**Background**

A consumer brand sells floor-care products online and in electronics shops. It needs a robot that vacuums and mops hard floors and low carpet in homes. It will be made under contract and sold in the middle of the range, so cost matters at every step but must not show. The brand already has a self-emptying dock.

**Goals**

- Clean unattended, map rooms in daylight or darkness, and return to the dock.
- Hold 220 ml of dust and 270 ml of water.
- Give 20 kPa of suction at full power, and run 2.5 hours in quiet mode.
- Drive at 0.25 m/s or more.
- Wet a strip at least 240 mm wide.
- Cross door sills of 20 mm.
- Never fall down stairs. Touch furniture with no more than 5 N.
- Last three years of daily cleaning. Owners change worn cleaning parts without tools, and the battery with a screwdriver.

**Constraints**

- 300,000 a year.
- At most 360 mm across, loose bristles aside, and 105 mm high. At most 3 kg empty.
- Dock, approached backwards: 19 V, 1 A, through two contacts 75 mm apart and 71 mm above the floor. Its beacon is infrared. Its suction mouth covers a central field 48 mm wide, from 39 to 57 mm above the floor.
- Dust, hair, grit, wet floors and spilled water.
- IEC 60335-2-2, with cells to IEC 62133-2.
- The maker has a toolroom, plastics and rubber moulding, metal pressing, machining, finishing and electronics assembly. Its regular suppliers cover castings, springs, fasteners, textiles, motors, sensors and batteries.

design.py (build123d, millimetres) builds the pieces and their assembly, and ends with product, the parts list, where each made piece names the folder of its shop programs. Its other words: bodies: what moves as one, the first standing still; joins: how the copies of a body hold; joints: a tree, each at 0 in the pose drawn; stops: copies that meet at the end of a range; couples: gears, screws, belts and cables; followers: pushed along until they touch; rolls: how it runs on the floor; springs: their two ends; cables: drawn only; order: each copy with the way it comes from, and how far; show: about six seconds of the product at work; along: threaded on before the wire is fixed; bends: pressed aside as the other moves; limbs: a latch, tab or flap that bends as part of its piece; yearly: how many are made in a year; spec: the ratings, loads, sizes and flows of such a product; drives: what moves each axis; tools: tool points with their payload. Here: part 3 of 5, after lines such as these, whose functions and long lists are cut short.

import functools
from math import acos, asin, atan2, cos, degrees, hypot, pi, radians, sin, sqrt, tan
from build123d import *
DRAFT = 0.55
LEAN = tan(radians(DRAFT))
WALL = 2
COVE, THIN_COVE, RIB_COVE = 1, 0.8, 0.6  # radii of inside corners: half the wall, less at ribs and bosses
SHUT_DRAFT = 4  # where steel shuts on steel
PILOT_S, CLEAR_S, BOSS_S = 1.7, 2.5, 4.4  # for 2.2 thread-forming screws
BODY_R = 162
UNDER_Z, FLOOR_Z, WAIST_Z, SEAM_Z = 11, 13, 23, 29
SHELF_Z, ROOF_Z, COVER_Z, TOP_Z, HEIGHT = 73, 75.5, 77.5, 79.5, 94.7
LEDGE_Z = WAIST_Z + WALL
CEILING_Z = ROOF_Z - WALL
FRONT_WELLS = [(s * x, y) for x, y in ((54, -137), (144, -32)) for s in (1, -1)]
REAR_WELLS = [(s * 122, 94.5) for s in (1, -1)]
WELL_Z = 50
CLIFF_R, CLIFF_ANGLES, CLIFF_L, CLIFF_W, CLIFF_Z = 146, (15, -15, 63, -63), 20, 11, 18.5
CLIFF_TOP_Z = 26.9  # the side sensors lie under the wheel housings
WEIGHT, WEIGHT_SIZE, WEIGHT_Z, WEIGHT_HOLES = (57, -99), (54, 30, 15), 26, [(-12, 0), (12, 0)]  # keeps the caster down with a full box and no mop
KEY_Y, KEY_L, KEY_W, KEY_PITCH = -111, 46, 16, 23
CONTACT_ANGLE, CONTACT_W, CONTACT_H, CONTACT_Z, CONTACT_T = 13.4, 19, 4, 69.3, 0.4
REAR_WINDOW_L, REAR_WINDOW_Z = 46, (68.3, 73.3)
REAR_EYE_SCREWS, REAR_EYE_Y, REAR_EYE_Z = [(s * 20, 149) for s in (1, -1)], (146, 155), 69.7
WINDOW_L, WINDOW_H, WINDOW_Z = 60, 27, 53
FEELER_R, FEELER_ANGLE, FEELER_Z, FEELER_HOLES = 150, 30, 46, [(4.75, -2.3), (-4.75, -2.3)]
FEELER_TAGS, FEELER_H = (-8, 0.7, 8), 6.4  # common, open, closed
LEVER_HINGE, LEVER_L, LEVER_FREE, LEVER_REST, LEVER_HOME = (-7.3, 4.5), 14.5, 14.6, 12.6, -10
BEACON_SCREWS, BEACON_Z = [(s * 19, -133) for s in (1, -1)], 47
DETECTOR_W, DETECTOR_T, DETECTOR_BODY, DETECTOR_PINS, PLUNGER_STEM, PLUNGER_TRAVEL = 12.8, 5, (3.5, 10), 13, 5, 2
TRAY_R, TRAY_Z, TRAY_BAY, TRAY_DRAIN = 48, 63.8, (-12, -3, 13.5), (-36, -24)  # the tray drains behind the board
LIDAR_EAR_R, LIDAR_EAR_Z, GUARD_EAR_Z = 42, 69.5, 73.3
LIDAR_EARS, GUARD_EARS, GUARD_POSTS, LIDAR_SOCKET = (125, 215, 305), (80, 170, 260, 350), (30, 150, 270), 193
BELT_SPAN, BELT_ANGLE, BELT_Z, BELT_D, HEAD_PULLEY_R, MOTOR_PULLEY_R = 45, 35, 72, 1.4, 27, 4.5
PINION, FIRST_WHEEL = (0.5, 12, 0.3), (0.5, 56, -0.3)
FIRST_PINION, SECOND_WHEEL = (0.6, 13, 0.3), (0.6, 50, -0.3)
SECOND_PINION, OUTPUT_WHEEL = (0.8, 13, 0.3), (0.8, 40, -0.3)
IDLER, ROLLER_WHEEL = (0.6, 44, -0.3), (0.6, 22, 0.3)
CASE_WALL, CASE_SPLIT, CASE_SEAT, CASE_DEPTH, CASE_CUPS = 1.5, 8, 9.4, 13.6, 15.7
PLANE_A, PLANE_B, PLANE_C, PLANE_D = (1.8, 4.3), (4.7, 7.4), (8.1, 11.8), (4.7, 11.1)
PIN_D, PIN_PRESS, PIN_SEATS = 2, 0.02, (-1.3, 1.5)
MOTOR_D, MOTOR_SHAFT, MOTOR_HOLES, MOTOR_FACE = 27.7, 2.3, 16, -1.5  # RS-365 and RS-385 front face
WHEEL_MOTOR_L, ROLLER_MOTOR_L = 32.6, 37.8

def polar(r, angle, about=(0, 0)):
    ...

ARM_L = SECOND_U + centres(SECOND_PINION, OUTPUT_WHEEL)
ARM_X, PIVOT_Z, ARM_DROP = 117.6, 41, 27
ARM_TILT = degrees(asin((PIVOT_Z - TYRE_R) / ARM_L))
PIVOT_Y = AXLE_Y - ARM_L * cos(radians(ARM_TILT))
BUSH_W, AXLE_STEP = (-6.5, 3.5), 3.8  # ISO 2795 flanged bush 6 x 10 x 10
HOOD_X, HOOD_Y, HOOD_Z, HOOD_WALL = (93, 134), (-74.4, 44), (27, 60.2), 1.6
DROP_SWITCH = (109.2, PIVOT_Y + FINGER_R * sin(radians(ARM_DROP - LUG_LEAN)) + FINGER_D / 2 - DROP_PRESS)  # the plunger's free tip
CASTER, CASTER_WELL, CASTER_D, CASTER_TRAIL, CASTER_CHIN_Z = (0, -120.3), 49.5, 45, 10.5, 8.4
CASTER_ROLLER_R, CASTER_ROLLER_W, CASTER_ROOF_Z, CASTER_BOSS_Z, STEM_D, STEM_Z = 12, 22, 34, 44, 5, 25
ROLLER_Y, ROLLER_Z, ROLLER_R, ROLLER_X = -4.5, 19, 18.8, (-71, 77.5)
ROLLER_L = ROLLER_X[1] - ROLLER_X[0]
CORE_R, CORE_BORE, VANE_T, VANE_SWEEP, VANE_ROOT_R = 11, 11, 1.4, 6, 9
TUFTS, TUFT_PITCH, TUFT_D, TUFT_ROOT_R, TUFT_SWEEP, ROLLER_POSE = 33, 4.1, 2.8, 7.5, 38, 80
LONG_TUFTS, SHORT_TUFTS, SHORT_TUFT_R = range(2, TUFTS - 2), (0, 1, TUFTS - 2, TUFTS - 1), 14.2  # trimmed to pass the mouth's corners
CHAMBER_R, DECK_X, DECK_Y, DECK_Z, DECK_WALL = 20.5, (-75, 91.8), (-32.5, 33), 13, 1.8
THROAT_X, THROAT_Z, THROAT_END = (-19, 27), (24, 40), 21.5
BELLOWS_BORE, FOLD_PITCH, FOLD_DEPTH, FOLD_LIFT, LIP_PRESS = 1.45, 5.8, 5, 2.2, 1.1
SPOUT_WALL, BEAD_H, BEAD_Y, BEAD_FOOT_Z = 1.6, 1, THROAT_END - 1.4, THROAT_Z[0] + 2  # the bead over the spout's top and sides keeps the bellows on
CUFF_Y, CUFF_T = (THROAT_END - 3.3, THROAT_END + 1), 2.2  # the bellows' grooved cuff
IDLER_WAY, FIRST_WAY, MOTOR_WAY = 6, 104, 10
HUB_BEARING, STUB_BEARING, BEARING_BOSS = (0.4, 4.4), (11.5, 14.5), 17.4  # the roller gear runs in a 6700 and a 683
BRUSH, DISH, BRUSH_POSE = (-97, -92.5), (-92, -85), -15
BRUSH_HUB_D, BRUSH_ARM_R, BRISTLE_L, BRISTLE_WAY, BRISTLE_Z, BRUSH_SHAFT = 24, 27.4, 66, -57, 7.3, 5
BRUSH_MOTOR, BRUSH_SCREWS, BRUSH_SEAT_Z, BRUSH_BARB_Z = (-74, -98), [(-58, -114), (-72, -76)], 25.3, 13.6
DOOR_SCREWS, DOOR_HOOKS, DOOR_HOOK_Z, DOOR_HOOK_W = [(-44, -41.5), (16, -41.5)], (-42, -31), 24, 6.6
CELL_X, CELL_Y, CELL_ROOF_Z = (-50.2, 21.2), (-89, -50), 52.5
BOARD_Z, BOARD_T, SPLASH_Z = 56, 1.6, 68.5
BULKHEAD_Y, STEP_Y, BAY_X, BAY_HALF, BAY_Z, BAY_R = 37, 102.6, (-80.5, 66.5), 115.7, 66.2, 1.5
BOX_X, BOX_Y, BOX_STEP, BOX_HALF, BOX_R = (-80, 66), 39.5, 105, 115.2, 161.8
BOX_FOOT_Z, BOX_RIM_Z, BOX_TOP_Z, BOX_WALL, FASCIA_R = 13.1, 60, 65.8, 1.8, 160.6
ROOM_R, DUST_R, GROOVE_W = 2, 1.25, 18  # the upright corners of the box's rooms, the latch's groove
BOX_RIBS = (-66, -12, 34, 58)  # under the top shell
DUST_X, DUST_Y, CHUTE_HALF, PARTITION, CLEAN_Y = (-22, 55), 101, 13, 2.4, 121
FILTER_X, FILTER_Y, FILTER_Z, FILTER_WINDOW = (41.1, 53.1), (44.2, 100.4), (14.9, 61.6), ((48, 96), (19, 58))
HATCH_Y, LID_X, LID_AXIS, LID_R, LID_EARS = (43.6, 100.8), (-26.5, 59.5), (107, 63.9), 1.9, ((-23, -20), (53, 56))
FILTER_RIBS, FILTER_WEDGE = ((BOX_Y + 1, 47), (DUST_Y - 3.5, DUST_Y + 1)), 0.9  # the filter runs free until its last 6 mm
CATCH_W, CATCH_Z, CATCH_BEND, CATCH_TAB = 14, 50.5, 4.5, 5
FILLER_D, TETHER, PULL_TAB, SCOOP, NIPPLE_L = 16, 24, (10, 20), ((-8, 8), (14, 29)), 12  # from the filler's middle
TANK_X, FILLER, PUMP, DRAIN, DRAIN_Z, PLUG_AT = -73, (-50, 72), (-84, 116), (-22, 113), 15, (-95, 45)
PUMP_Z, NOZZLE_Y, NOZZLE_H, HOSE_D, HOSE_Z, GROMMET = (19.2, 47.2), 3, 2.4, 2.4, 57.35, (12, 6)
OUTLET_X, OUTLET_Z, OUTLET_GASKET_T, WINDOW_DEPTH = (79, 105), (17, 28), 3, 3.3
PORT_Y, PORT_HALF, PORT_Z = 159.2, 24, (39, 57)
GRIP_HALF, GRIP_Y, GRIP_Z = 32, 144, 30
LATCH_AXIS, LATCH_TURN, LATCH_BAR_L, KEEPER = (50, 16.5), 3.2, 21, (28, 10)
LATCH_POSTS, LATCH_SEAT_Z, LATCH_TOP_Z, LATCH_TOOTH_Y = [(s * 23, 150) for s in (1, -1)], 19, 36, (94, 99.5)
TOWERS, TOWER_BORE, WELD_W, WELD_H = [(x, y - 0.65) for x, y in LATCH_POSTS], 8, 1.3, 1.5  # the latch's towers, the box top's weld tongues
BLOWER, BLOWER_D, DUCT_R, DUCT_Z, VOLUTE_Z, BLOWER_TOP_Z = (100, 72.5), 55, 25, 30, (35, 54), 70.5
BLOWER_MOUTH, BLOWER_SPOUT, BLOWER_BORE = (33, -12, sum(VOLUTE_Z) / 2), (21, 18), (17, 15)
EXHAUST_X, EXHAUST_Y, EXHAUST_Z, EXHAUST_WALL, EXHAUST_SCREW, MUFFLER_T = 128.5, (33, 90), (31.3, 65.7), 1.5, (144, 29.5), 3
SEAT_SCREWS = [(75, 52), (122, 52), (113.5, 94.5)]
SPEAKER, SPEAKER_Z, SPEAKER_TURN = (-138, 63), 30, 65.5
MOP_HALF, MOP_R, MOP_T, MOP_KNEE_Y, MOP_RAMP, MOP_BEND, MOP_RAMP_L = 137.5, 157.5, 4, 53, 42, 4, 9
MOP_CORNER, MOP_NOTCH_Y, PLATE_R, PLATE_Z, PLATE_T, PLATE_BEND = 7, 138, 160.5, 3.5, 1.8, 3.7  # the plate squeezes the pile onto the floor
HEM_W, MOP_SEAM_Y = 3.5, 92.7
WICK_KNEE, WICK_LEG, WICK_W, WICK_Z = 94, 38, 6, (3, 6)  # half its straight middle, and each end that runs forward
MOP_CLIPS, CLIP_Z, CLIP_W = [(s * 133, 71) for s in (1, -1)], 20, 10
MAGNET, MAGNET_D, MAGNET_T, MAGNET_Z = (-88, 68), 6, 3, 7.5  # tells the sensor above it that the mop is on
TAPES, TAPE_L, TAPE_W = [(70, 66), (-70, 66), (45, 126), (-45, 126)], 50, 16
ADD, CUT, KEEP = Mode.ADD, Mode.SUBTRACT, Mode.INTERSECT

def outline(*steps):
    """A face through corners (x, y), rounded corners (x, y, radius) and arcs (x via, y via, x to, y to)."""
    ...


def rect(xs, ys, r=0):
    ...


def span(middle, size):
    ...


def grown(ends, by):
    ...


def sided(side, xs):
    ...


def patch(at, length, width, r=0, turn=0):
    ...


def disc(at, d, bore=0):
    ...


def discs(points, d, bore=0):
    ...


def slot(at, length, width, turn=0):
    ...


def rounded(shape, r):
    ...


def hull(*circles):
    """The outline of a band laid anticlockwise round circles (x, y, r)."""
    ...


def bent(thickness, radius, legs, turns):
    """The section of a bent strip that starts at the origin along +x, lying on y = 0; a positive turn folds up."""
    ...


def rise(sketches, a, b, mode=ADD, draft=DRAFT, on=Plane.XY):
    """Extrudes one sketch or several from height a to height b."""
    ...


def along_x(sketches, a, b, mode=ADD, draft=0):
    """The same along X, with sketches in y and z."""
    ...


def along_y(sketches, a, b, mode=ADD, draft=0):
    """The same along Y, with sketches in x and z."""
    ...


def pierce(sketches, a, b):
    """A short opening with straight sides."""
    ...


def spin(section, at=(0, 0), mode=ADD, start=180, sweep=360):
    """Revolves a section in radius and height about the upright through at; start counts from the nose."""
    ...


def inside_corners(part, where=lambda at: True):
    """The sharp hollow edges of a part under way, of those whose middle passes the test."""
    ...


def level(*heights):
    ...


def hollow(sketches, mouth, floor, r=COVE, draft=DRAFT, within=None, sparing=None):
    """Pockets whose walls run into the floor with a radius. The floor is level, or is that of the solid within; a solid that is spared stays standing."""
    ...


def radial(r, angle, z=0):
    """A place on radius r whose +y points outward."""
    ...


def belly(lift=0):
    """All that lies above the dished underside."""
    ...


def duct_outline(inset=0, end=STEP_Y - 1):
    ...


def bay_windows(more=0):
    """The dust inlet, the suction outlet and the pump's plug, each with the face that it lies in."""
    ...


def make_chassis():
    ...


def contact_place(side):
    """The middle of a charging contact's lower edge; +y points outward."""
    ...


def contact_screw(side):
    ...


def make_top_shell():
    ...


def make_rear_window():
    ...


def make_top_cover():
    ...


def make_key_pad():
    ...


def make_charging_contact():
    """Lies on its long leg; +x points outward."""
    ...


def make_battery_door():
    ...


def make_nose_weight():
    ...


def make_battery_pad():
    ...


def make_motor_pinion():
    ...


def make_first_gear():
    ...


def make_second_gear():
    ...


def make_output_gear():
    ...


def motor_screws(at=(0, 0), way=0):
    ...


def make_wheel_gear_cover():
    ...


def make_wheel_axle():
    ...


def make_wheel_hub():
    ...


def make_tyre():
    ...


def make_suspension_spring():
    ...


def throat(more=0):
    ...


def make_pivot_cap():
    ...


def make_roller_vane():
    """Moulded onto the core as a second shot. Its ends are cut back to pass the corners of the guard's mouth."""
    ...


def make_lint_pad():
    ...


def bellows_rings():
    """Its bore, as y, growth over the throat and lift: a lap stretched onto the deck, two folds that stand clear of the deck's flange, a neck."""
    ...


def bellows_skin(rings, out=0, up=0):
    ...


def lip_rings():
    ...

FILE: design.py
def make_bellows():
    """Its folds are 0.55 thick, so that the deck's weight moves them, and a thin lip, drawn free, is bent back by the box and seals on it."""
    with BuildPart() as bellows:
        add([bellows_skin(bellows_rings(), 1.1, 0.4), bellows_skin(lip_rings(), 0.9)])
        along_y(throat(6.5), BULKHEAD_Y + 0.6, BULKHEAD_Y + 1.4)
        along_y(throat(BELLOWS_BORE + CUFF_T), *CUFF_Y)
        add(bellows_skin(bellows_rings() + lip_rings()[1:]), mode=CUT)
        along_y(throat(SPOUT_WALL + BEAD_H), *grown((BEAD_Y, THROAT_END), 0.1), CUT)  # groove for the spout's bead
    return bellows.part


# Side brush


def bristle_places():
    return [Rot(0, 0, 120 * k) * Pos(BRUSH_ARM_R, 0, 0) * Rot(0, 0, BRISTLE_WAY) for k in range(3)]


@functools.cache
def make_bristle_bundle():
    """Seven strands that fan out along X, bent up by the floor."""
    z, strands = BRISTLE_Z, 7
    steps = [(-4, -1.9), (2, -1.9)]
    for k in range(strands):
        part = k - (strands - 1) / 2
        end = BRISTLE_L + 1.3 * part
        steps += [(end, 2.1 * part - 0.65), (end, 2.1 * part + 0.65)] + [(22, 0.98 * (part + 0.5))] * (k < strands - 1)
    with BuildPart() as bundle:
        rise(outline(*steps, (2, 1.9), (-4, 1.9)), 0, 10, draft=0)
        along_y(outline((-5, z - 0.7), (2, z - 0.7), (25, 2.3, 52, 0.3), (75, 0.3), (75, 1.1), (52, 1.1), (25, 3.4, 2, z + 0.7), (-5, z + 0.7)), -12, 12, KEEP)
    return bundle.part


def make_side_brush_hub():
    r, (ux, uy) = BRUSH_ARM_R, polar(2.9, BRISTLE_WAY + 90)
    arm = outline((0, 7), (16, 6.9, r - ux, -uy), (r + ux, uy), (18, 11.8, 0, 11.9))
    with BuildPart() as arms:
        rise([Rot(0, 0, 120 * k) * arm for k in range(3)], 0, 20, draft=0)
        spin(outline((0, 10.8), (11, 10.4), (22, BRISTLE_Z - 1.8), (35, BRISTLE_Z - 1.8), (35, BRISTLE_Z + 1.8), (22, BRISTLE_Z + 1.8), (11, 13), (0, 13)), mode=KEEP)
    with BuildPart() as hub:
        spin(outline((0, 9.3), (7, 9.9, BRUSH_HUB_D / 2, 12), (BRUSH_HUB_D / 2 - 0.1, 17), (0, 17)))
        rise(disc((0, 0), BRUSH_HUB_D - 5, 10.6), 17, 14, CUT, 0)
        add(arms.part)
        rise(patch((0, 0), BRUSH_SHAFT - 0.1, BRUSH_SHAFT - 0.1), 17, 11.5, CUT, 0)
        pierce(patch((0, 0), BRUSH_SHAFT + 0.9, BRUSH_SHAFT - 0.1), 11.5, BRUSH_BARB_Z + 0.05)  # room for the shaft's barbs
        add([place * make_bristle_bundle() for place in bristle_places()], mode=CUT)
    return hub.part


# Dust and water box


def box_outline(inset=0, corner=0):
    (x0, x1), r, step = grown(BOX_X, -inset), BOX_R - inset, BOX_STEP + inset
    half = BOX_HALF - 3 * inset
    y = sqrt(r**2 - half**2)
    cove = (corner,) if corner else ()
    return outline((x0, BOX_Y + inset), (x1, BOX_Y + inset), (x1, step, *cove), (half, step), (half, y), (0, r, -half, y), (-half, step), (x0, step, *cove))


def box_rooms():
    """Seen from above: dust chamber with its chute, clean-air duct, water tank, pump bay, and a shut dry room."""
    (x0, x1), y, c, p = DUST_X, DUST_Y, CHUTE_HALF, PARTITION
    zones = [outline((x0, 0), (x1, 0), (x1, y), (c, y), (c, 170), (-c, 170), (-c, y), (x0, y)),
             rect((x1 + p, 170), (0, CLEAN_Y)),
             outline((-170, 0), (x0 - p, 0), (x0 - p, y + p), (-c - p, y + p), (-c - p, 170), (TANK_X, 170), (TANK_X, BOX_STEP), (-170, BOX_STEP)),
             rect((-170, TANK_X - 1.6), (BOX_STEP + BOX_WALL, 170)),
             outline((c + p, y + p), (x1, y + p), (x1, CLEAN_Y + p), (170, CLEAN_Y + p), (170, 170), (c + p, 170))]
    inner = box_outline(BOX_WALL) & rect((-170, 170), (0, PORT_Y - 1.6))
    return [zone & inner for zone in zones]


@functools.cache
def latch_room(lift):
    """The latch's recess, groove and saddle."""
    y, z = LATCH_AXIS
    with BuildPart() as groove:
        rise(rect(span(0, GROOVE_W + 2 * lift), (y - 1 - lift, GRIP_Y + 2)), 9, GRIP_Z)
        along_x(outline((40, 9), (GRIP_Y + 2, 9), (GRIP_Y + 2, 24.8 + lift), (80, 21.1 + lift), (y + 1.6, z + 1.6 + lift), (40, z + 1.6 + lift)), -20, 20, KEEP)
        if not lift:
            fillet(groove.edges().filter_by(lambda e: abs((e % 0.5).Y) > 0.9 and (e @ 0.5).Z > z), THIN_COVE)
    with BuildPart() as grip:
        rise(rect(span(0, 2 * (GRIP_HALF + lift)), (GRIP_Y - lift, 170), 3 + lift) & disc((0, 0), 2 * (BOX_R - 2.3 + 3 * lift)), 9, GRIP_Z + lift)
        if not lift:
            fillet(grip.edges().filter_by(lambda e: (e @ 0.5).Z > 10), THIN_COVE)
    with BuildPart() as room:
        add([groove.part, grip.part])
        rise(patch((0, y), KEEPER[0] + 0.2 + 2 * lift, KEEPER[1] + 0.2 + 2 * lift), 9, z - 1.6 + lift, draft=0)
        rise(patch((0, y), LATCH_BAR_L + 0.4 + 2 * lift, 3.2 + 2 * lift), 9, z + 1.6 + lift, draft=0)
    return room.part


@functools.cache
def box_bottom(lift=0):
    """All that lies above the box's underside."""
    with BuildPart() as bottom:
        add(belly(lift))
        pierce(rect((-170, 170), (0, BOX_STEP + 0.4 + lift)), 0, BOX_FOOT_Z + lift)
        add(latch_room(lift), mode=CUT)
    return bottom.part


def catch_pocket(more=0):
    return rect(span(sum(DUST_X) / 2, CATCH_W + 1 + 2 * more), grown((CATCH_Z - 3, CATCH_Z), more))


def make_box_tub():
    """Holds 220 ml of dust and 270 ml of water."""
    dust, clean, tank, pump, dry = box_rooms()
    floor, front, rear = BOX_FOOT_Z + BOX_WALL, rect((BOX_X[0], BOX_X[1] + 8), (0, BOX_STEP + 11)), rect((-170, 170), (BOX_STEP + BOX_WALL, 170))
    grip, shelf = [rect(span(0, 2 * (GRIP_HALF + more)), (GRIP_Y - more, 175)) for more in (1.4, 8)]
    groove = rect(span(0, GROOVE_W + 2.8), (0, 170)) + rect(span(0, KEEPER[0] + 3), (0, LATCH_AXIS[0] + KEEPER[1] / 2 + 1.5))
    with BuildPart() as socket:  # for the pump
        rise(disc(PUMP, 18.4), 27, UNDER_Z, draft=-DRAFT)
        rise(disc(PUMP, 15.95), 27, PUMP_Z[0], CUT, 0)
        rise(disc(PUMP, 14), PUMP_Z[0], UNDER_Z, CUT)
        add(belly(1), mode=KEEP)
    with BuildPart() as box:
        rise(box_outline(corner=COVE), BOX_RIM_Z, 9, draft=0.5)
        add(box_bottom(), mode=KEEP)
        along_y([patch((x, BOX_FOOT_Z), 1.6, 1.6, turn=45) for x in BOX_X], BOX_Y, BOX_STEP - COVE, CUT)  # bevels that clear the bay's coves
        # The rooms: a level floor in front of the step, a dished one behind it, a shelf over the grip.
        hollow([rounded(room & front, ROOM_R) for room in (clean, tank, dry)], BOX_RIM_Z, floor, draft=0.5)
        hollow([rounded((room & rear) - grip, ROOM_R) for room in (clean, tank, pump, dry)], BOX_RIM_Z, UNDER_Z, draft=0.5, within=belly(BOX_WALL))
        hollow([rounded(room & shelf, ROOM_R) for room in (tank, dust, dry)], BOX_RIM_Z, GRIP_Z + BOX_WALL, draft=0.5)
        # The dust chamber, on both sides of the latch's groove and over it.
        hollow([rounded(side, DUST_R) for side in (dust - grip - groove).faces()], BOX_RIM_Z, floor, THIN_COVE, 0.5)
        hollow(rounded((dust - grip) & rect(span(0, KEEPER[0] + 10), (0, 170)), DUST_R), BOX_RIM_Z, LATCH_AXIS[1] - 1.6 + WALL, THIN_COVE, 0.5, sparing=latch_room(WALL))
        fillet(inside_corners(box.part, lambda at: abs(at.X) < 1 and abs(at.Y - GRIP_Y + WALL) < 0.5), THIN_COVE)
        rise(box_outline() - disc((0, 0), 2 * FASCIA_R), BOX_RIM_Z, BOX_TOP_Z, draft=0.5)
        # Filter seat and window, pocket for the lid's catch, notch for the hoses' grommet
        x = FILTER_X[0] - 0.05
        back = x - FILTER_WEDGE
        for ys in FILTER_RIBS:
            along_y(outline((x, BOX_FOOT_Z + 1), (x, 17.5), (back, 21), (back, BOX_RIM_Z - 1), (back - 1.2, BOX_RIM_Z - 1), (back - 1.7, BOX_FOOT_Z + 1)), *ys)
        rise(rect((DUST_X[1] - 2, DUST_X[1] + 4), FILTER_WINDOW[0]), BOX_RIM_Z, FILTER_WINDOW[1][0], CUT)
        along_y(catch_pocket(), BOX_Y - 1, BOX_Y + 0.9, CUT)
        rise(rect((TANK_X - 3, TANK_X + 1), span(PUMP[1], GROMMET[0] - 1.3)), BOX_RIM_Z, 2 * HOSE_Z - BOX_RIM_Z, CUT)
        # Pump socket, standpipe into which the outlet nipple is solvent-welded, towers for the latch's posts
        add(socket.part)
        rise(disc(DRAIN, 6), DRAIN_Z + 7, UNDER_Z + 1, draft=-DRAFT)
        pierce(disc(DRAIN, 3.05), DRAIN_Z, DRAIN_Z + 7)
        pierce(disc(DRAIN, 1.4), 9, DRAIN_Z)
        rise(discs(TOWERS, 10.4), BOX_RIM_Z, GRIP_Z + 1, draft=-0.5)
        fillet(inside_corners(box.part, lambda at: level(GRIP_Z + BOX_WALL)(at) or hypot(at.X - DRAIN[0], at.Y - DRAIN[1]) < 4 and at.Z < DRAIN_Z - 1), RIB_COVE)
        rise(discs(TOWERS, TOWER_BORE), BOX_RIM_Z, LATCH_TOP_Z, CUT, 0.5)
        pierce([slot(at, 6.4, 4.9, 90) for at in TOWERS], GRIP_Z, LATCH_TOP_Z)
        # Dust inlet, suction outlet, the pump's plug, and the emptying port
        along_y(throat(), BOX_Y - 1, BOX_Y + 4, CUT)
        along_y([window for window, y in bay_windows()[1:]], BOX_STEP - 1, BOX_STEP + WINDOW_DEPTH, CUT)
        along_y(rect(span(0, 2 * PORT_HALF), PORT_Z, 2), PORT_Y, 170, CUT)
        along_y(rect(span(0, 2 * CHUTE_HALF - 3), (PORT_Z[0] + 3, PORT_Z[1] - 5), 2), PORT_Y - 4, 170, CUT)
    return box.part


def scoop(more=0):
    return Pos(*FILLER) * rect(*[grown(ends, more) for ends in SCOOP], 4 + more)


def make_box_top():
    top, foot, (y, z) = BOX_RIM_Z + BOX_WALL, BOX_RIM_Z - WELD_H, LID_AXIS
    dust, clean, tank, pump, dry = box_rooms()
    with BuildPart() as plate:
        rise(box_outline(corner=COVE) & disc((0, 0), 2 * FASCIA_R - 0.2), BOX_RIM_Z, top, draft=0)
        # Shear-weld tongues round the tank and the rooms that carry air, and in the latch's towers; drawn as welded, without the 0.3 that melts
        gaps = [patch((TANK_X, PUMP[1]), 6, GROMMET[0] + 3), rect(grown(DUST_X, 1), (BOX_Y + BOX_WALL + ROOM_R, DUST_Y + ROOM_R))]  # for the grommet and the hatch
        for room in [rounded(zone, ROOM_R) for zone in (dust, clean, tank, dry)]:
            rise(room - offset(room, -WELD_W, kind=Kind.INTERSECTION, mode=Mode.PRIVATE) - gaps, BOX_RIM_Z, foot, draft=0)
        rise(discs(TOWERS, TOWER_BORE, TOWER_BORE - 2 * WELD_W), BOX_RIM_Z, foot, draft=0)
        # A notch over the filter's rib, and a post that holds the pump down
        pierce(rect((FILTER_X[0] - FILTER_WEDGE - 1.6, FILTER_X[0]), FILTER_RIBS[0]), foot, BOX_RIM_Z - 0.9)
        rise(disc((PUMP[0] - 5.5, PUMP[1]), 3), BOX_RIM_Z, PUMP_Z[1])
        # Opening of the dust chamber, the lid's ears, a rail that runs under the top shell's rib
        pierce(rect(DUST_X, HATCH_Y, 1), BOX_RIM_Z - 1, top)
        for xs in LID_EARS:
            along_x(outline((y - 2, top - 0.5), (y + 2, top - 0.5), (y + LID_R, z), (y, z + LID_R, y - LID_R, z)), *xs)
            along_x(disc(LID_AXIS, PIN_D + 0.15), *xs, CUT)
        rise(rect(span(BOX_RIBS[0], 1.4), (46, 100)), top, BOX_TOP_Z)
        # Filler, the hole for its plug's tether, and a finger scoop under the plug's tab
        rise(scoop(1.6), BOX_RIM_Z, BOX_RIM_Z - 3, draft=0)
        rise(scoop(), top, BOX_RIM_Z - 1.4, CUT, 10)
        pierce([disc(FILLER, FILLER_D), disc((FILLER[0], FILLER[1] - TETHER), 3)], BOX_RIM_Z, top)
    return plate.part


def make_dust_lid():
    under, y, between = BOX_TOP_Z - BOX_WALL, BOX_Y - 0.1, (LID_EARS[0][1] + 0.2, LID_EARS[1][0] - 0.2)
    with BuildPart() as lid:
        rise([rect(LID_X, (BOX_Y, LID_AXIS[0] - 2.8), 2), rect(between, (HATCH_Y[1], LID_AXIS[0]))], under, BOX_TOP_Z, draft=0)
        for end, way in zip(between, (1, -1)):
            along_x(disc(LID_AXIS, 2 * LID_R), end, end + way * 6.5)
            along_x(disc(LID_AXIS, PIN_D - PIN_PRESS), end, end + way * 4.8, CUT)
        catch = outline((y - 1.2, BOX_TOP_Z), (y + 1, BOX_TOP_Z), (y + 1, under), (y, under), (y, CATCH_Z - 0.05), (y + 0.8, CATCH_Z - 0.05), (y + 0.8, CATCH_Z - 0.6), (y - 0.6, CATCH_Z - 3.3), (y - 1.2, CATCH_Z - 3.3))
        along_x([catch, rect((y - 1.2 - CATCH_TAB, y - 1), (CATCH_Z + 1, CATCH_Z + 2.8))], *span(sum(DUST_X) / 2, CATCH_W))  # with a tab that a finger lifts
        rise(rect(grown(DUST_X, 2.1), grown(HATCH_Y, 2.1), 3) - rect(grown(DUST_X, 1.1), grown(HATCH_Y, 1.1), 2), under, under - 0.75, draft=0)  # sealing bead
    return lid.part


def lid_open():
    """The angle at which the lid lies back on the tub's rear wall."""
    return 180 - 2 * degrees(atan2(LID_R, sqrt((FASCIA_R + 0.05) ** 2 - LID_X[1] ** 2) - LID_AXIS[0]))


def make_lid_gasket():
    with BuildPart() as gasket:  # the lid's bead squeezes it from 2 to 1.45
        rise(rect(grown(DUST_X, 3.2), grown(HATCH_Y, 3.2), 3), 0, 2, draft=0)
        pierce(rect(DUST_X, HATCH_Y, 1), 0, 3)
    return gasket.part


def make_filter_gasket():
    with BuildPart() as gasket:  # squeezed from 2.5 to 1.9 at the top and 1.5 at the foot
        rise(rect(grown(FILTER_WINDOW[0], 3), (FILTER_WINDOW[1][0] - 3, FILTER_Z[1]), 1), 0, 2.5, draft=0)
        pierce(rect(*FILTER_WINDOW, 1), 0, 2.5)
    return gasket.part


def make_hose_grommet():
    with BuildPart() as grommet:  # squeezed 12 % by its notch and the box top
        rise(patch((0, 0), *GROMMET, 0.6), -0.9, 0.9, draft=0)
        for side in (1, -1):
            rise(rect(span(0, GROMMET[0] + 2), (-GROMMET[1] / 2 - 0.8, GROMMET[1] / 2), 0.6), side * 0.9, side * 2.1, draft=0)
        pierce(discs([(s * NOZZLE_Y, 0) for s in (1, -1)], HOSE_D), -3, 3)
    return grommet.part


def make_filler_plug():
    """Vented, with a pull tab and a tether whose stud stays in the box top."""
    r = FILLER_D / 2
    with BuildPart() as plug:
        spin(outline((0.4, 0), (r - 1.25, 0), (r - 1.25, -4.5), (r - 0.4, -4.5), (r + 0.4, -2.8), (r + 0.4, -2.3), (r + 0.15, -BOX_WALL - 0.05), (r + 0.15, 0), (r + 3, 0), (r + 3, 1.8), (0.4, 1.8)))
        rise(rect(span(0, PULL_TAB[0]), (r, PULL_TAB[1]), 2), 0, 1.8, draft=0)
        rise(rect(span(0, 3), (-TETHER, -r)), 0, 1, draft=0)
        spin(outline((0, -4.6), (0.9, -4.6), (2.1, -2.3), (2.1, -BOX_WALL - 0.05), (1.7, -BOX_WALL - 0.05), (1.7, 0), (3.2, 0), (3.2, 1.8), (0, 1.8)), (0, -TETHER))
    return plug.part


def make_inlet_flap():
    with BuildPart() as flap:
        rise(rect(span(0, THROAT_X[1] - THROAT_X[0] + 3), (-23, 0), 2), 0, 1, draft=0)
    return flap.part


def make_emptying_flap():
    with BuildPart() as flap:
        rise(rect(span(0, 2 * PORT_HALF - 1), (PORT_Z[0] - PORT_Z[1] + 1, 0), 2), 0, 1, draft=0)
    return flap.part


def latch_paddle(inset, top):
    with BuildPart() as paddle:
        rise(rect(span(0, 2 * (GRIP_HALF - 1.2 - inset)), (GRIP_Y + 1 + inset, 170), 2.5) & disc((0, 0), 2 * (BOX_R - 3.2 - inset)), top, 10)
        along_x(outline((GRIP_Y - 2, 13.6 + inset), (149, 15.4 + inset), (160, 19.4 + inset), (160, 30), (GRIP_Y - 2, 30)), -40, 40, KEEP)
    return paddle.part


def make_box_latch():
    """A lever on a bar at its front end. Pressed up at the rear, it lifts its tooth out of the chassis' floor."""
    (y0, y1), (y, z), turn = LATCH_TOOTH_Y, LATCH_AXIS, radians(LATCH_TURN)
    with BuildPart() as hollow:
        add(latch_paddle(1.7, 24))
        rise(discs(LATCH_POSTS, 7.4), 10, LATCH_SEAT_Z, CUT, 0)
    with BuildPart() as latch:
        add(latch_paddle(0, 21.5))
        add(hollow.part, mode=CUT)
        for ridge in (149, 151.5, 154):
            low = 15.4 + (ridge - 149) * 4 / 11
            along_x(outline((ridge - 0.6, low + 0.6), (ridge - 0.4, low - 0.6), (ridge + 0.4, low - 0.4), (ridge + 0.6, low + 0.9)), -23, 23)
        for side in (1, -1):
            along_x(outline((149.2, 16.2), (149.4, 15), (156, 17.4), (156.2, 18.6)), side * 22.6, side * 24)
        # Bar, arm, tooth, stop rib and the posts for the springs
        along_x(disc(LATCH_AXIS, 3), *span(0, LATCH_BAR_L))
        along_x(outline((y, z - 1.4), (GRIP_Y + 2.2, z - 1.4), (GRIP_Y + 2.2, z + 2.6), (80, z + 2.6), (y, z + 1.3)), -7.5, 7.5)
        along_x(outline((y0, z - 1), (y1 - 1, UNDER_Z + 0.5), (y1, UNDER_Z + 0.5), (y1, z - 1)), -6, 6)
        rise(rect(span(0, 24), (154.4, 155.8)), z + (GRIP_Z - z - (155.8 - y) * sin(turn)) / cos(turn), 19, draft=-DRAFT)
        rise(discs(LATCH_POSTS, 4.6), LATCH_SEAT_Z, LATCH_TOP_Z)
        rise(discs(LATCH_POSTS, PILOT_S), LATCH_TOP_Z, LATCH_SEAT_Z + 1, CUT)
    return latch.part


def make_latch_keeper():
    with BuildPart() as keeper:
        rise(patch((0, 0), *KEEPER, 1), 0, 1.5, draft=0)
    return keeper.part


def make_latch_spring():
    with BuildPart() as spring:  # the room that its coils take
        rise(disc((0, 0), 6.4, 5.4), 0, GRIP_Z - LATCH_SEAT_Z, draft=0)
    return spring.part


# Suction.


def make_blower_seat():
    with BuildPart() as seat:
        rise([duct_outline(0, STEP_Y - 2.25), *[hull((*at, 2.8), (*BLOWER, 12)) for at in SEAT_SCREWS]], DUCT_Z, DUCT_Z + 1.8, draft=0)
        rise(disc(BLOWER, 45.6, 42.4), DUCT_Z + 1, DUCT_Z + 4, draft=0)
        rise(disc(BLOWER, 36), DUCT_Z, DUCT_Z - 1.5, draft=0)
        pierce([disc(BLOWER, 32), *discs(SEAT_SCREWS, CLEAR_S)], DUCT_Z - 2, DUCT_Z + 2)
    return seat.part


def make_blower_mount():
    with BuildPart() as mount:
        spin(outline((13.9, DUCT_Z - 1), (16, DUCT_Z - 1), (16, DUCT_Z + 1.8), (21, DUCT_Z + 1.8), (21, VOLUTE_Z[0] + 0.5), (13.9, VOLUTE_Z[0] + 0.5)))
    return mount.part


def make_blower_cushion():
    with BuildPart() as cushion:
        rise(disc((0, 0), 34, 16), 0, 4, draft=0)
    return cushion.part


def make_suction_gasket():
    with BuildPart() as gasket:
        rise(rect(grown(OUTLET_X, 3.5), grown(OUTLET_Z, 3.5), 3), 0, OUTLET_GASKET_T, draft=0)
        pierce(rect(OUTLET_X, OUTLET_Z, 2), 0, OUTLET_GASKET_T)
    return gasket.part


def spout_outline(more=0):
    return patch((BLOWER[1] + BLOWER_MOUTH[1], BLOWER_MOUTH[2]), *[size + 2 * more for size in BLOWER_SPOUT], 2 + more)


def exhaust_room(inset):
    """Opens to the left, and steps back round the wheel housing."""
    with BuildPart() as room:
        along_x(rect(grown(EXHAUST_Y, -inset), grown(EXHAUST_Z, -inset), 3 - inset), BODY_R, EXHAUST_X + inset, draft=DRAFT)
        along_x(rect((0, HOOD_Y[1] + 1 + inset), (0, 80)), 120, HOOD_X[1] + 1 + inset, CUT, DRAFT)
    return room.part


def make_exhaust_duct():
    """Leads the blower's air to the grille and nowhere else; its window keeps the blower from turning."""
    (x, y), z = EXHAUST_SCREW, EXHAUST_Z[0]
    with BuildPart() as duct:
        add(exhaust_room(0))
        along_x(rect((y - 3.7, EXHAUST_Y[0] + 3), grown((z + 0.03, z + EXHAUST_WALL + 0.27), (BODY_R - x) * LEAN)), BODY_R, HOOD_X[1] + 1, draft=DRAFT)
        rise(disc((0, 0), 2 * (BODY_R - WALL - 0.35)), SEAM_Z, ROOF_Z, KEEP)
        add(exhaust_room(EXHAUST_WALL), mode=CUT)
        fillet(inside_corners(duct, lambda at: at.X < HOOD_X[1] + 4 and at.Z > z + 1), RIB_COVE)
        along_x(spout_outline(0.3), 120, EXHAUST_X + 2, CUT)
        pierce(slot((x - 5, y), 10 + CLEAR_S, CLEAR_S), z - 1, z + 3)
    return duct.part


def make_muffler():
    with BuildPart() as muffler:  # lines the duct's back and seals round the blower's spout
        rise(rect((HOOD_Y[1] + 3.1, 85), grown(EXHAUST_Z, -0.5 - EXHAUST_WALL), 2), 0, MUFFLER_T, draft=0)
        pierce(spout_outline(), 0, MUFFLER_T)
    return muffler.part


# Mop


def mop_corners(r, notch):
    """The rear part of the mop's outline, from its left side round to its right."""
    y, (xn, yn) = sqrt(r**2 - MOP_HALF**2), polar(r, 73.5)
    left, right = polar(r, 52), polar(r, 128)
    return [(MOP_HALF, y), (*left, xn, yn), (xn - 9, notch), (9 - xn, notch), (-xn, yn), (*right, -MOP_HALF, y)]


def mop_outline(r, notch, front=30, corner=0):
    with BuildSketch() as sketch:
        add(outline((-MOP_HALF, front), (MOP_HALF, front), *mop_corners(r, notch)))
        fillet(sketch.vertices().filter_by(lambda v: v.Y > 100), 5)
        if corner:
            fillet(sketch.vertices().group_by(Axis.Y)[0], corner)
    return sketch.sketch


def mop_section(thickness, radius, ramp):
    """Flat from the rear, and turned up at the front."""
    return Pos(170, 0) * Rot(0, 180, 0) * bent(thickness, radius, (170 - MOP_KNEE_Y, ramp), (MOP_RAMP,))


@functools.cache
def mop_cloth(inset, thinner):
    with BuildPart() as cloth:
        rise(offset(mop_outline(MOP_R, MOP_NOTCH_Y), -inset, mode=Mode.PRIVATE) if inset else mop_outline(MOP_R, MOP_NOTCH_Y), 0, 20, draft=0)
        along_x(Pos(0, thinner) * mop_section(MOP_T - 2 * thinner, MOP_BEND + thinner, MOP_RAMP_L - inset), -150, 150, KEEP)
        lip, r = cloth.vertices().sort_by(Axis.Y)[0], MOP_CORNER - inset
        ramp = Plane((0, lip.Y, lip.Z), (1, 0, 0), (0, *polar(1, 90 - MOP_RAMP)))
        rise(rect((-150, 150), (-1, r)) - rect(span(0, 2 * (MOP_HALF - inset)), (0, 50), r), -1, MOP_T + 1, CUT, 0, ramp)
    return cloth.part


def mop_seam(width):
    return rect(span(0, 2 * sqrt((MOP_R - HEM_W - 2) ** 2 - MOP_SEAM_Y**2)), span(MOP_SEAM_Y, width))


def make_mop_pad():
    with BuildPart() as pad:
        add(mop_cloth(HEM_W, 0))
        pierce(mop_seam(1.6), 0, 0.15)  # the seam draws the pile in
    return pad.part


def make_pad_hem():
    with BuildPart() as hem:  # the room that its stitches take
        add(mop_cloth(0, 0.5))
        add(mop_cloth(HEM_W, 0), mode=CUT)
    return hem.part


def make_pad_seam():
    with BuildPart() as seam:  # the room that its stitches take
        rise(mop_seam(0.8), 0.05, 0.5, draft=0)
    return seam.part


def wick_outline(more=0):
    """Its ends run forward at 45 degrees, to where the plate is wide enough."""
    half, y = WICK_W / 2 + more, DRAIN[1]
    mitre, tip = half * tan(radians(22.5)), polar(WICK_LEG + more, -45, (WICK_KNEE, y))
    left = [(WICK_KNEE - mitre, y - half), polar(half, 225, tip), polar(half, 45, tip), (WICK_KNEE + mitre, y + half)]
    return outline(*left, *[(-u, v) for u, v in left[::-1]])


def make_wick():
    with BuildPart() as wick:  # spreads the water across the pad
        rise(wick_outline(), 0, WICK_Z[1] - WICK_Z[0], draft=0)
    return wick.part


def clip_flanks(y):
    """A mop clip seen from the side: it tapers from its root."""
    half = lambda z: CLIP_W / 2 - (z - PLATE_Z - PLATE_T) * tan(radians(SHUT_DRAFT))
    return outline(*[(y + side * half(z), z) for side, z in ((-1, 0), (1, 0), (1, CLIP_Z + 5), (-1, CLIP_Z + 5))])


def make_mop_plate():
    top = PLATE_Z + PLATE_T
    with BuildPart() as plate:
        rise(mop_outline(PLATE_R, MOP_NOTCH_Y + 3), 0, 20, draft=0)
        along_x(Pos(0, PLATE_Z) * mop_section(PLATE_T, PLATE_BEND, 5.5), -150, 150, KEEP)
        # Rim and ribs that bear on the underside
        with BuildSketch(mode=Mode.PRIVATE) as rim:
            add(disc((0, 0), 2 * PLATE_R - 8, 2 * PLATE_R - 11.2))
            add(rect((-MOP_HALF + 1, MOP_HALF - 1), (75, 146)), mode=KEEP)
        rise(rim.sketch, top - 0.5, 9, draft=1)
        rise([rect(span(x, 1.6), (56, 100)) for x in (-78, -30, 30, 78)], top - 0.5, UNDER_Z)
        fillet(inside_corners(plate, lambda at: level(top)(at) and hypot(at.X, at.Y) < PLATE_R - 10), RIB_COVE)
        # Channel for the wick, with a funnel under the tank's outlet
        rise(wick_outline(1.6), top - 0.5, WICK_Z[1] + 1.4, draft=0)
        rise(slot(DRAIN, 17, 8.4), WICK_Z[1] + 1, 10, draft=0)
        pierce(wick_outline(0.2), 0, WICK_Z[1])
        rise(slot(DRAIN, 14, 5.6), 10, WICK_Z[1], CUT, 5)
        rise(disc(MAGNET, MAGNET_D + 3), top - 0.5, MAGNET_Z + MAGNET_T)
        pierce(disc(MAGNET, MAGNET_D + 0.1), MAGNET_Z, UNDER_Z)
        for x, y in MOP_CLIPS:
            side = 1 if x > 0 else -1
            rise(rect(sided(side, (abs(x) + 1.6, MOP_HALF - 0.2)), span(y, 13)), top - 0.5, 13.2)
            profile = [(0.1, top - 0.5), (1.75, top - 0.5), (1.95, CLIP_Z - 0.05), (2.9, CLIP_Z + 0.6), (2.9, CLIP_Z + 1), (1.4, CLIP_Z + 3.6), (0.5, CLIP_Z + 3.6)]  # a 55 degree barb; pulls off at 16 N
            with BuildPart(mode=Mode.PRIVATE) as clip:
                along_y(outline(*[(x - side * u, z) for u, z in profile]), *span(y, CLIP_W + 2))
                along_x(clip_flanks(y), *span(x, 8), KEEP)
            add(clip.part)
            pierce(rect(sided(side, (abs(x) - 4.4, abs(x) - 1.7)), span(y, CLIP_W + 1)), 0, top + 1)
    return plate.part


# Bought parts. Motors, switches


@functools.cache
def make_screw(d, length):
    """Thread-forming pan head screw with a cross recess."""
    head, high, point = 0.95 * d, 0.83 * d, 0.8 * d
    with BuildPart() as screw:
        spin(outline((0, -length), (d / 10, -length), (d / 2, point - length), (d / 2, 0), (head, 0), (head, 0.58 * high), (0.66 * head, high), (0, high)))
        pierce([patch((0, 0), d, d / 5, turn=turn) for turn in (0, 90)], high * 0.46, high)
    return screw.part

def make_motor_screw():
    with BuildPart() as screw:  # ISO 7045 M2.5x6, with a thread-locking patch
        spin(outline((0, -6), (0.95, -6), (1.25, -5.7), (1.25, 0), (2.5, 0), (2.5, 0.94), (1.45, 2.1), (0, 2.1)))
    return screw.part


@functools.cache
def make_dowel(d, length):
    with BuildPart() as dowel:  # ISO 2338
        rise(disc((0, 0), d), 0, length, draft=0)
        chamfer(dowel.edges().filter_by(GeomType.CIRCLE), d / 10)
    return dowel.part


def make_ring(d, bore, high):
    with BuildPart() as ring:
        rise(disc((0, 0), d, bore), 0, high, draft=0)
    return ring.part


def make_axle_bush():
    with BuildPart() as bush:
        spin(outline((3, BUSH_W[0]), (4.7, BUSH_W[0]), (5, BUSH_W[0] + 0.3), (5, CASE_WALL), (7, CASE_WALL), (7, BUSH_W[1]), (3, BUSH_W[1])))
    return bush.part


def make_stem_clip():
    with BuildPart() as clip:  # DIN 6799, size 4
        rise(disc((0, 0), 9, 4), 0, 0.7, draft=0)
        pierce(outline((0, -1.65), (1.2, -1.65), (5, -1.7), (5, 1.7), (1.2, 1.65), (0, 1.65)), 0, 1)
    return clip.part


def make_motor(length, encoder):
    """Its front face lies at z = 0."""
    with BuildPart() as motor:
        rise(disc((0, 0), MOTOR_D), 0, -length, draft=0)
        chamfer(motor.edges().filter_by(GeomType.CIRCLE), 0.8)
        rise(disc((0, 0), 10), 0, 2.6, draft=0)
        rise(disc((0, 0), 22 if encoder else 10), -length, -length - 1.4, draft=0)
        rise([patch((s * 9, 0), 3 if encoder else 0.6, 7 if encoder else 3) for s in (1, -1)], -length, -length - 4, draft=0)  # plug and Hall sensors, or tags
        pierce(disc((0, 0), MOTOR_SHAFT + 0.06), 3, -length - 2)
        pierce(discs(motor_screws(), 2.5), 0, -4)
    return motor.part


def make_motor_shaft(length, encoder):
    with BuildPart() as shaft:
        rise(disc((0, 0), MOTOR_SHAFT), PLANE_A[1] - MOTOR_FACE, -length - 2, draft=0)
        rise(disc((0, 0), 13 if encoder else 4), -length - 1.6, -length - 3.6, draft=0)  # magnet disc, or thrust collar
    return shaft.part


def make_brush_gear_motor():
    motor = (BRUSH_MOTOR[0] - BRUSH[0], BRUSH_MOTOR[1] - BRUSH[1])
    ears = [(x - BRUSH[0], y - BRUSH[1]) for x, y in BRUSH_SCREWS]
    with BuildPart() as unit:
        rise(hull((0, 0, 14.5), (*motor, 16)), BRUSH_SEAT_Z, 39, draft=0)
        rise(disc((0, 0), 28.6), BRUSH_SEAT_Z, 17.3, draft=0)
        rise([hull((*ear, 3), (*motor, 6)) for ear in ears], BRUSH_SEAT_Z, BRUSH_SEAT_Z + 1.8, draft=0)
        pierce(discs(ears, CLEAR_S), 20, 30)
        rise(disc(motor, 24.4), 39, 64, draft=0)
        rise([patch(polar(8, a, motor), 0.6, 3) for a in (0, 180)], 64, 67, draft=0)
        pierce(disc((0, 0), 8.1), 15, 35)
    return unit.part


def make_brush_shaft():
    with BuildPart() as shaft:
        rise(disc((0, 0), 8), 17, 34.9, draft=0)
        rise(patch((0, 0), BRUSH_SHAFT, BRUSH_SHAFT), 17, BRUSH_BARB_Z, draft=0)
        barb = BRUSH_SHAFT / 2 + 0.4
        along_y(outline((-barb, BRUSH_BARB_Z), (-barb, BRUSH_BARB_Z - 0.4), (0.8 - barb, 11.8), (barb - 0.8, 11.8), (barb, BRUSH_BARB_Z - 0.4), (barb, BRUSH_BARB_Z)), *span(0, BRUSH_SHAFT))
    return shaft.part


def make_lidar_base():
    motor = polar(BELT_SPAN, BELT_ANGLE)
    with BuildPart() as base:
        rise(hull((0, 0, 35), (*motor, 15)), TRAY_Z + 0.4, LIDAR_EAR_Z, draft=0)
        rise([slot(polar(LIDAR_EAR_R - 4, a), 14, 6, a) for a in LIDAR_EARS], LIDAR_EAR_Z, LIDAR_EAR_Z + 1, draft=0)
        rise([slot(polar(32.5, a), 5, 4, a) for a in LIDAR_EARS], LIDAR_EAR_Z - 1, LIDAR_EAR_Z, draft=0)
        pierce(discs([polar(LIDAR_EAR_R, a) for a in LIDAR_EARS], CLEAR_S), 60, 75)
        rise(disc((0, 0), 25), LIDAR_EAR_Z, 76, draft=0)
        rise(disc(motor, 24.4), TRAY_Z + 0.4, 52, draft=0)
        pierce(disc(motor, 2.06), 56, 75)
        rise(patch(polar(36, LIDAR_SOCKET), 4, 10, turn=LIDAR_SOCKET), TRAY_Z + 1, LIDAR_EAR_Z - 0.5, draft=0)  # socket
    return base.part


def pulley_groove(r):
    return disc((r, BELT_Z), BELT_D)


def make_lidar_head():
    with BuildPart() as head:
        spin(outline((12.55, LIDAR_EAR_Z + 0.1), (20, LIDAR_EAR_Z + 0.1), (20, 70.7), (HEAD_PULLEY_R, 70.7), (HEAD_PULLEY_R, 74.5), (30, 74.5), (30, 91.3, 1), (0, 91.3), (0, 76.1), (12.55, 76.1)))
        spin(pulley_groove(HEAD_PULLEY_R), mode=CUT)
        along_y([slot((12, 83), 19, 9), disc((-14, 83), 8.5)], -20, -35, CUT)  # lens and laser
    return head.part


def make_lidar_pulley():
    with BuildPart() as pulley:
        spin(outline((0, 56.1), (1, 56.1), (1, 70.5), (MOTOR_PULLEY_R, 70.5), (MOTOR_PULLEY_R, 73.5), (0, 73.5)))
        spin(pulley_groove(MOTOR_PULLEY_R), mode=CUT)
    return pulley.part


def make_lidar_belt():
    with BuildPart() as belt:
        path = (Pos(0, 0, BELT_Z) * hull((0, 0, HEAD_PULLEY_R), (*polar(BELT_SPAN, BELT_ANGLE), MOTOR_PULLEY_R))).face().outer_wire()
        sweep(Plane(path @ 0, z_dir=path % 0) * disc((0, 0), BELT_D), path)
    return belt.part


def make_blower():
    x, y, z = BLOWER_MOUTH
    with BuildPart() as blower:
        rise(disc((0, 0), BLOWER_D), *VOLUTE_Z, draft=0)
        fillet(blower.edges().filter_by(GeomType.CIRCLE), 2)
        along_x(patch((y, z), *BLOWER_SPOUT, 2), 0, x)
        rise(disc((0, 0), 28), VOLUTE_Z[0], DUCT_Z - 1, draft=0)
        rise(disc((0, 0), 36), VOLUTE_Z[1], BLOWER_TOP_Z, draft=0)
        rise(patch((0, -19), 10, 4), 62, 68, draft=0)  # socket
        pierce(disc((0, 0), BLOWER_D - 3.2), *grown(VOLUTE_Z, -1.6))
        pierce(disc((0, 0), 24), 20, z)
        along_x(patch((y, z), *BLOWER_BORE, 2), 0, x + 1, CUT)
        pierce(disc((0, 0), 3.06), z, BLOWER_TOP_Z - 2)
    return blower.part


def make_impeller():
    low, high = VOLUTE_Z[0] + 2.4, VOLUTE_Z[0] + 9.4
    blade = outline((11, 0), (17, 5, 19.5, 11.5), (18.7, 11.9), (16.3, 5.6, 10.7, 0.8))
    with BuildPart() as impeller:
        rise(disc((0, 0), 46, 24), low, low + 0.8, draft=0)
        rise([Rot(0, 0, 40 * k) * blade for k in range(9)], low + 0.4, high, draft=0)
        rise(disc((0, 0), 46), high, high + 1, draft=0)
        rise(disc((0, 0), 3), high, BLOWER_TOP_Z - 2.1, draft=0)
    return impeller.part


def make_battery():
    (x0, x1), y, z = grown(CELL_X, -0.7), sum(CELL_Y) / 2, 32.4
    with BuildPart() as pack:
        along_x(discs([(y + a * 9.3, z + b * 9.3) for a in (1, -1) for b in (1, -1)], 19), x0, x1 - 4)
        along_x(patch((y, z), 24, 24), x0, x1 - 4)
        along_x(patch((y, z), 34, 34, 7), x1 - 4, x1)  # protection board
        along_x(patch((y, 45.5), 20, 6), x1 - 2, x1, CUT)  # keyed socket
    return pack.part


def make_cliff_sensor():
    with BuildPart() as sensor:
        rise(patch((0, 0), CLIFF_L + 0.05, CLIFF_W + 0.05, 4.5), CLIFF_Z + 0.3, LEDGE_Z, draft=0)
        rise(patch((0, 0), CLIFF_L + 2, CLIFF_W + 0.05, 3), LEDGE_Z, CLIFF_TOP_Z, draft=0)
        pierce([patch((s * 4.7, 0), 8, 8.4, 3) for s in (1, -1)], CLIFF_Z, CLIFF_Z + 2.8)
        for s in (1, -1):
            spin(outline((0, CLIFF_Z + 0.5), (1.9, CLIFF_Z + 1.2, 2.8, CLIFF_Z + 2.9), (0, CLIFF_Z + 2.9)), (s * 4.4, 0))
    return sensor.part


def make_dock_receiver():
    with BuildPart() as receiver:
        rise(rect((-23, 23), (-149, -129.5), 2), BEACON_Z, BEACON_Z + 1.6, draft=0)
        rise(rect((-20, 20), (-149, -141), 1), BEACON_Z + 1.6, BEACON_Z + 11, draft=0)
        along_y(discs([(x, WINDOW_Z) for x in (-12, 0, 12)], 5), -149, -151)
        pierce(discs(BEACON_SCREWS, CLEAR_S), 40, 50)
    return receiver.part


def make_rear_receiver():
    with BuildPart() as receiver:
        rise(rect((-16, 16), REAR_EYE_Y, 1), REAR_EYE_Z - 1.5, CEILING_Z - 0.1, draft=0)
        rise(slot((0, REAR_EYE_SCREWS[0][1]), 45.6, 5.6), REAR_EYE_Z - 1, REAR_EYE_Z, draft=0)
        along_y(discs([(s * 8, sum(REAR_WINDOW_Z) / 2) for s in (1, -1)], 4), REAR_EYE_Y[1], REAR_EYE_Y[1] + 2)
        pierce(discs(REAR_EYE_SCREWS, CLEAR_S), 60, 80)
    return receiver.part


def make_mop_sensor():
    with BuildPart() as sensor:
        rise(patch((0, 0), 7, 12, 1), 0, 4, draft=0)
    return sensor.part


def make_magnet():
    with BuildPart() as magnet:
        rise(disc((0, 0), MAGNET_D), 0, MAGNET_T, draft=0)
        chamfer(magnet.edges().filter_by(GeomType.CIRCLE), 0.2)
    return magnet.part


def make_nipple():
    with BuildPart() as nipple:
        spin(outline((0.5, 0), (1.5, 0), (1.5, 7), (2.5, 7), (2.5, 8), (0.85, 8), (0.85, 10), (1.1, 10), (0.8, NIPPLE_L), (0.5, NIPPLE_L)))
    return nipple.part


def make_bumper_switch():
    with BuildPart() as switch:
        rise(rect((-9.9, 9.9), (-5.2, 5), 0.5), *span(0, FEELER_H), draft=0)
        pierce(Pos(*LEVER_HINGE) * Rot(0, 0, LEVER_HOME) * rect((-1, 20), (0.5, 8)), -4, 4)
        rise([rect(span(x, 1.6), (-8.5, -5.2)) for x in FEELER_TAGS], -0.25, 0.25, draft=0)
        pierce(discs(FEELER_HOLES, 2.35), -4, 4)
        pierce(disc(LEVER_HINGE, 1.7), -1.85, 1.85)
    return switch.part


def make_switch_lever():
    """From rest it trips at 1.2 +-0.5 and is home at 5.6; a straight push gives it 3, a knock from the side 3.9 at most."""
    with BuildPart() as lever:
        rise([disc(LEVER_HINGE, 1.6), Pos(*LEVER_HINGE) * Rot(0, 0, LEVER_REST) * rect((0, LEVER_L), (0.5, 0.8))], -1.8, 1.8, draft=0)
    return lever.part


def make_detector():
    """Its plunger's free tip lies at the origin and is pressed along z."""
    with BuildPart() as switch:
        rise(patch((0, 0), DETECTOR_T, DETECTOR_W), *DETECTOR_BODY, draft=0)
        pierce(patch((0, 0), 2.5, 1.5), 0, PLUNGER_STEM)
        pierce(patch((0, 0), 3.3, 2.5), PLUNGER_STEM, PLUNGER_STEM + 1 + PLUNGER_TRAVEL)
        rise([patch((0, y), 0.9, 0.4) for y in (-5, 0, 5)], DETECTOR_BODY[1], DETECTOR_PINS, draft=0)
    return switch.part


def make_switch_plunger():
    with BuildPart() as plunger:
        rise(patch((0, 0), 2.4, 1.4), 0, PLUNGER_STEM, draft=0)
        rise(patch((0, 0), 3.2, 2.4), PLUNGER_STEM, PLUNGER_STEM + 1, draft=0)
    return plunger.part


def make_speaker():
    with BuildPart() as speaker:
        rise(rect((-18, 18), (-4, 6), 1), 0, 28, draft=0)
        rise(rect((-25, 25), (-6, 0), 2.5), 0, 1.6, draft=0)
        pierce(discs([(s * 22, -3) for s in (1, -1)], CLEAR_S), 0, 2)
        along_y(disc((0, 15), 22), 6, 5, CUT)
    return speaker.part


def make_pump():
    with BuildPart() as pump:
        rise(disc((0, 0), 16), *PUMP_Z, draft=0)
        rise(discs([(0, NOZZLE_Y), (0, -NOZZLE_Y)], 2), PUMP_Z[1], PUMP_Z[1] + NOZZLE_H, draft=0)
    return pump.part


def make_pump_contact(sprung):
    """Faces +z."""
    flange = 0.5
    with BuildPart() as contact:
        rise(patch((0, 0), 11.9, 5.9), -4, 0, draft=0)
        rise(patch((0, 0), 14, 8), 0, flange, draft=0)
        if sprung:
            rise(discs([(3, 0), (-3, 0)], 2), flange, BOX_STEP - STEP_Y - 0.6 - flange, draft=0)
    return contact.part


def make_filter():
    low, high = FILTER_Z
    with BuildPart() as cartridge:
        rise(rect(FILTER_X, FILTER_Y), low, high, draft=0)
        chamfer(cartridge.edges().filter_by(Axis.X).group_by(Axis.Z)[0], THIN_COVE)
        along_x([rect(span(FILTER_Y[0] + 5.6 + 3 * k, 1.4), (low + 4, high - 4)) for k in range(16)], *FILTER_X, CUT)
        x = FILTER_X[0]
        for ys in ((FILTER_Y[0], FILTER_RIBS[0][1]), (FILTER_RIBS[1][0], FILTER_Y[1])):  # wedges
            along_y(outline((x, high - 8.6), (x, high), (x - FILTER_WEDGE, high), (x - FILTER_WEDGE, high - 5.6)), *ys)
        rise(rect((x - 7, x + 1), span(sum(FILTER_Y) / 2, 20)), high - 2, high, draft=0)  # finger ledge
    return cartridge.part


def make_hook_tape():
    with BuildPart() as tape:
        rise(patch((0, 0), TAPE_L, TAPE_W, 2), PLATE_Z - 0.5, PLATE_Z, draft=0)
    return tape.part


def make_roller_tuft(reach):
    fold = CORE_R - TUFT_ROOT_R
    with BuildPart() as tuft:
        rise(disc((0, 0), TUFT_D + 0.05), 0, fold, draft=0)  # the fold round its staple
        rise(discs([(0, 0), *[polar(0.95, 72 * k) for k in range(5)]], 0.85), fold, reach - TUFT_ROOT_R, draft=0)
    return tuft.part


# Places

SIDES = (1, -1)
HOME = Location()
FLIP = Rot(180, 0, 0)


def meshed(angle, driver, follower, way):
    """The follower's angle that puts a gap opposite the driver's tooth; way points from driver to follower."""
    return way + 180 - (angle - way) * driver[1] / follower[1] + 180 / follower[1]


def on_arm(side, at=(0, 0), w=0, turn=0):
    way = (0, cos(radians(ARM_TILT)), -sin(radians(ARM_TILT)))
    return Plane((side * ARM_X, PIVOT_Y, PIVOT_Z), way, (side, 0, 0)).location * Pos(*at, w) * Rot(0, 0, turn)


def on_case(at=(0, 0), w=0, turn=0):
    return Plane((DECK_X[0], ROLLER_Y, ROLLER_Z), (0, 0, 1), (-1, 0, 0)).location * Pos(*at, w) * Rot(0, 0, turn)


def on_detector(x, y, z):
    return Plane((x, y, z), (0, 0, 1), (0, 1, 0)).location


def on_hood(side):
    return on_detector(side * DROP_SWITCH[0], DROP_SWITCH[1], HOOD_Z[1] + DETECTOR_T / 2)


def on_feeler(side):
    return radial(FEELER_R, side * FEELER_ANGLE, FEELER_Z + FEELER_H / 2) * Rot(0, 180 * (side < 0), 0)


def facing(at, way, lean=0):
    """A place on an upright wall whose +z points along y, one way or the other."""
    return Pos(*at) * Rot(90 + lean, 0, 0) * Rot(0, 180 * (way > 0), 0)


def heads(points, z, turn=HOME):
    return [Pos(x, y, z) * turn for x, y in points]


FIRST_TURN = meshed(0, PINION, FIRST_WHEEL, 0)
SECOND_TURN = meshed(FIRST_TURN, FIRST_PINION, SECOND_WHEEL, 0)
OUTPUT_TURN = meshed(SECOND_TURN, SECOND_PINION, OUTPUT_WHEEL, 0)
IDLER_TURN = meshed(-ROLLER_POSE, ROLLER_WHEEL, IDLER, IDLER_WAY)
DECK_FIRST_TURN = meshed(IDLER_TURN, IDLER, FIRST_PINION, FIRST_WAY)
DECK_PINION_TURN = meshed(DECK_FIRST_TURN, FIRST_WHEEL, PINION, MOTOR_WAY)
AXLE = (ARM_L, 0)
ON_ROLLER = Pos(sum(ROLLER_X) / 2, ROLLER_Y, ROLLER_Z) * Rot(ROLLER_POSE, 0, 0)
ON_IDLE_END = ON_ROLLER * Pos(ROLLER_L / 2, 0, 0) * Rot(0, 90, 0)
SMALL_BEARINGS = (ON_IDLE_END * Pos(0, 0, 3), on_case(w=STUB_BEARING[0]))
ON_BRUSH = Pos(*BRUSH) * Rot(0, 0, BRUSH_POSE)
ON_SPEAKER = Pos(*SPEAKER, SPEAKER_Z) * Rot(0, 0, SPEAKER_TURN)
CASTER_AXLE = (0, CASTER[1] + CASTER_TRAIL, CASTER_ROLLER_R)
BOARD_TOP = BOARD_Z + BOARD_T
INLET_HINGE = (sum(THROAT_X) / 2, BOX_Y + BOX_WALL + (BOX_RIM_Z - THROAT_Z[1] - 5) * tan(radians(0.5)), THROAT_Z[1] + 5)

if __name__ == "__main__":
    short_screw, long_screw, large_screw = make_screw(2.2, 6.5), make_screw(2.2, 9.5), make_screw(2.9, 9.5)
    pinion, first_gear, second_gear, output_gear = make_motor_pinion(), make_first_gear(), make_second_gear(), make_output_gear()
    gear_cover, axle, hub, tyre, spring = make_wheel_gear_cover(), make_wheel_axle(), make_wheel_hub(), make_tyre(), make_suspension_spring()
    wheel_motor, wheel_shaft, motor_screw = make_motor(WHEEL_MOTOR_L, True), make_motor_shaft(WHEEL_MOTOR_L, True), make_motor_screw()
    bush, washer, detector, plunger, cliff_sensor = make_axle_bush(), make_ring(6, 2.7, 0.5), make_detector(), make_switch_plunger(), make_cliff_sensor()
    switch, lever, contact, cap = make_bumper_switch(), make_switch_lever(), make_charging_contact(), make_pivot_cap()
    tuft, short_tuft = make_roller_tuft(ROLLER_Z), make_roller_tuft(SHORT_TUFT_R)
    vane, lint_pad, latch_spring, tape = make_roller_vane(), make_lint_pad(), make_latch_spring(), make_hook_tape()
    assembly = Compound(children=[
        HOME * make_chassis(),  # Chassis-1
        HOME * make_top_shell(),  # Top shell-1
        HOME * make_top_cover(),  # Top cover-1
        *[place * make_screw(2.9, 13) for place in heads(FRONT_WELLS, WELL_Z, FLIP) + heads(REAR_WELLS, SEAM_Z - WALL, FLIP)],  # Shell screw
        Pos(0, KEY_Y) * make_key_pad(),  # Key pad-1
        *[contact_place(s) * Rot(0, 0, 90) * contact for s in SIDES],  # Charging contact
        *[place * short_screw for place in heads(map(contact_screw, SIDES), CONTACT_Z, FLIP)],  # Contact screw
        HOME * make_rear_window(),  # Rear window-1
        HOME * make_rear_receiver(),  # Rear receiver-1
        HOME * make_battery(),  # Battery-1
        Pos(sum(CELL_X) / 2 - 5, sum(CELL_Y) / 2, CELL_ROOF_Z - 2) * make_battery_pad(),  # Battery pad-1
        HOME * make_battery_door(),  # Battery door-1
        *[place * long_screw for place in heads(DOOR_SCREWS, 13.2, FLIP)],  # Door screw
        Pos(*WEIGHT, WEIGHT_Z) * make_nose_weight(),  # Nose weight-1
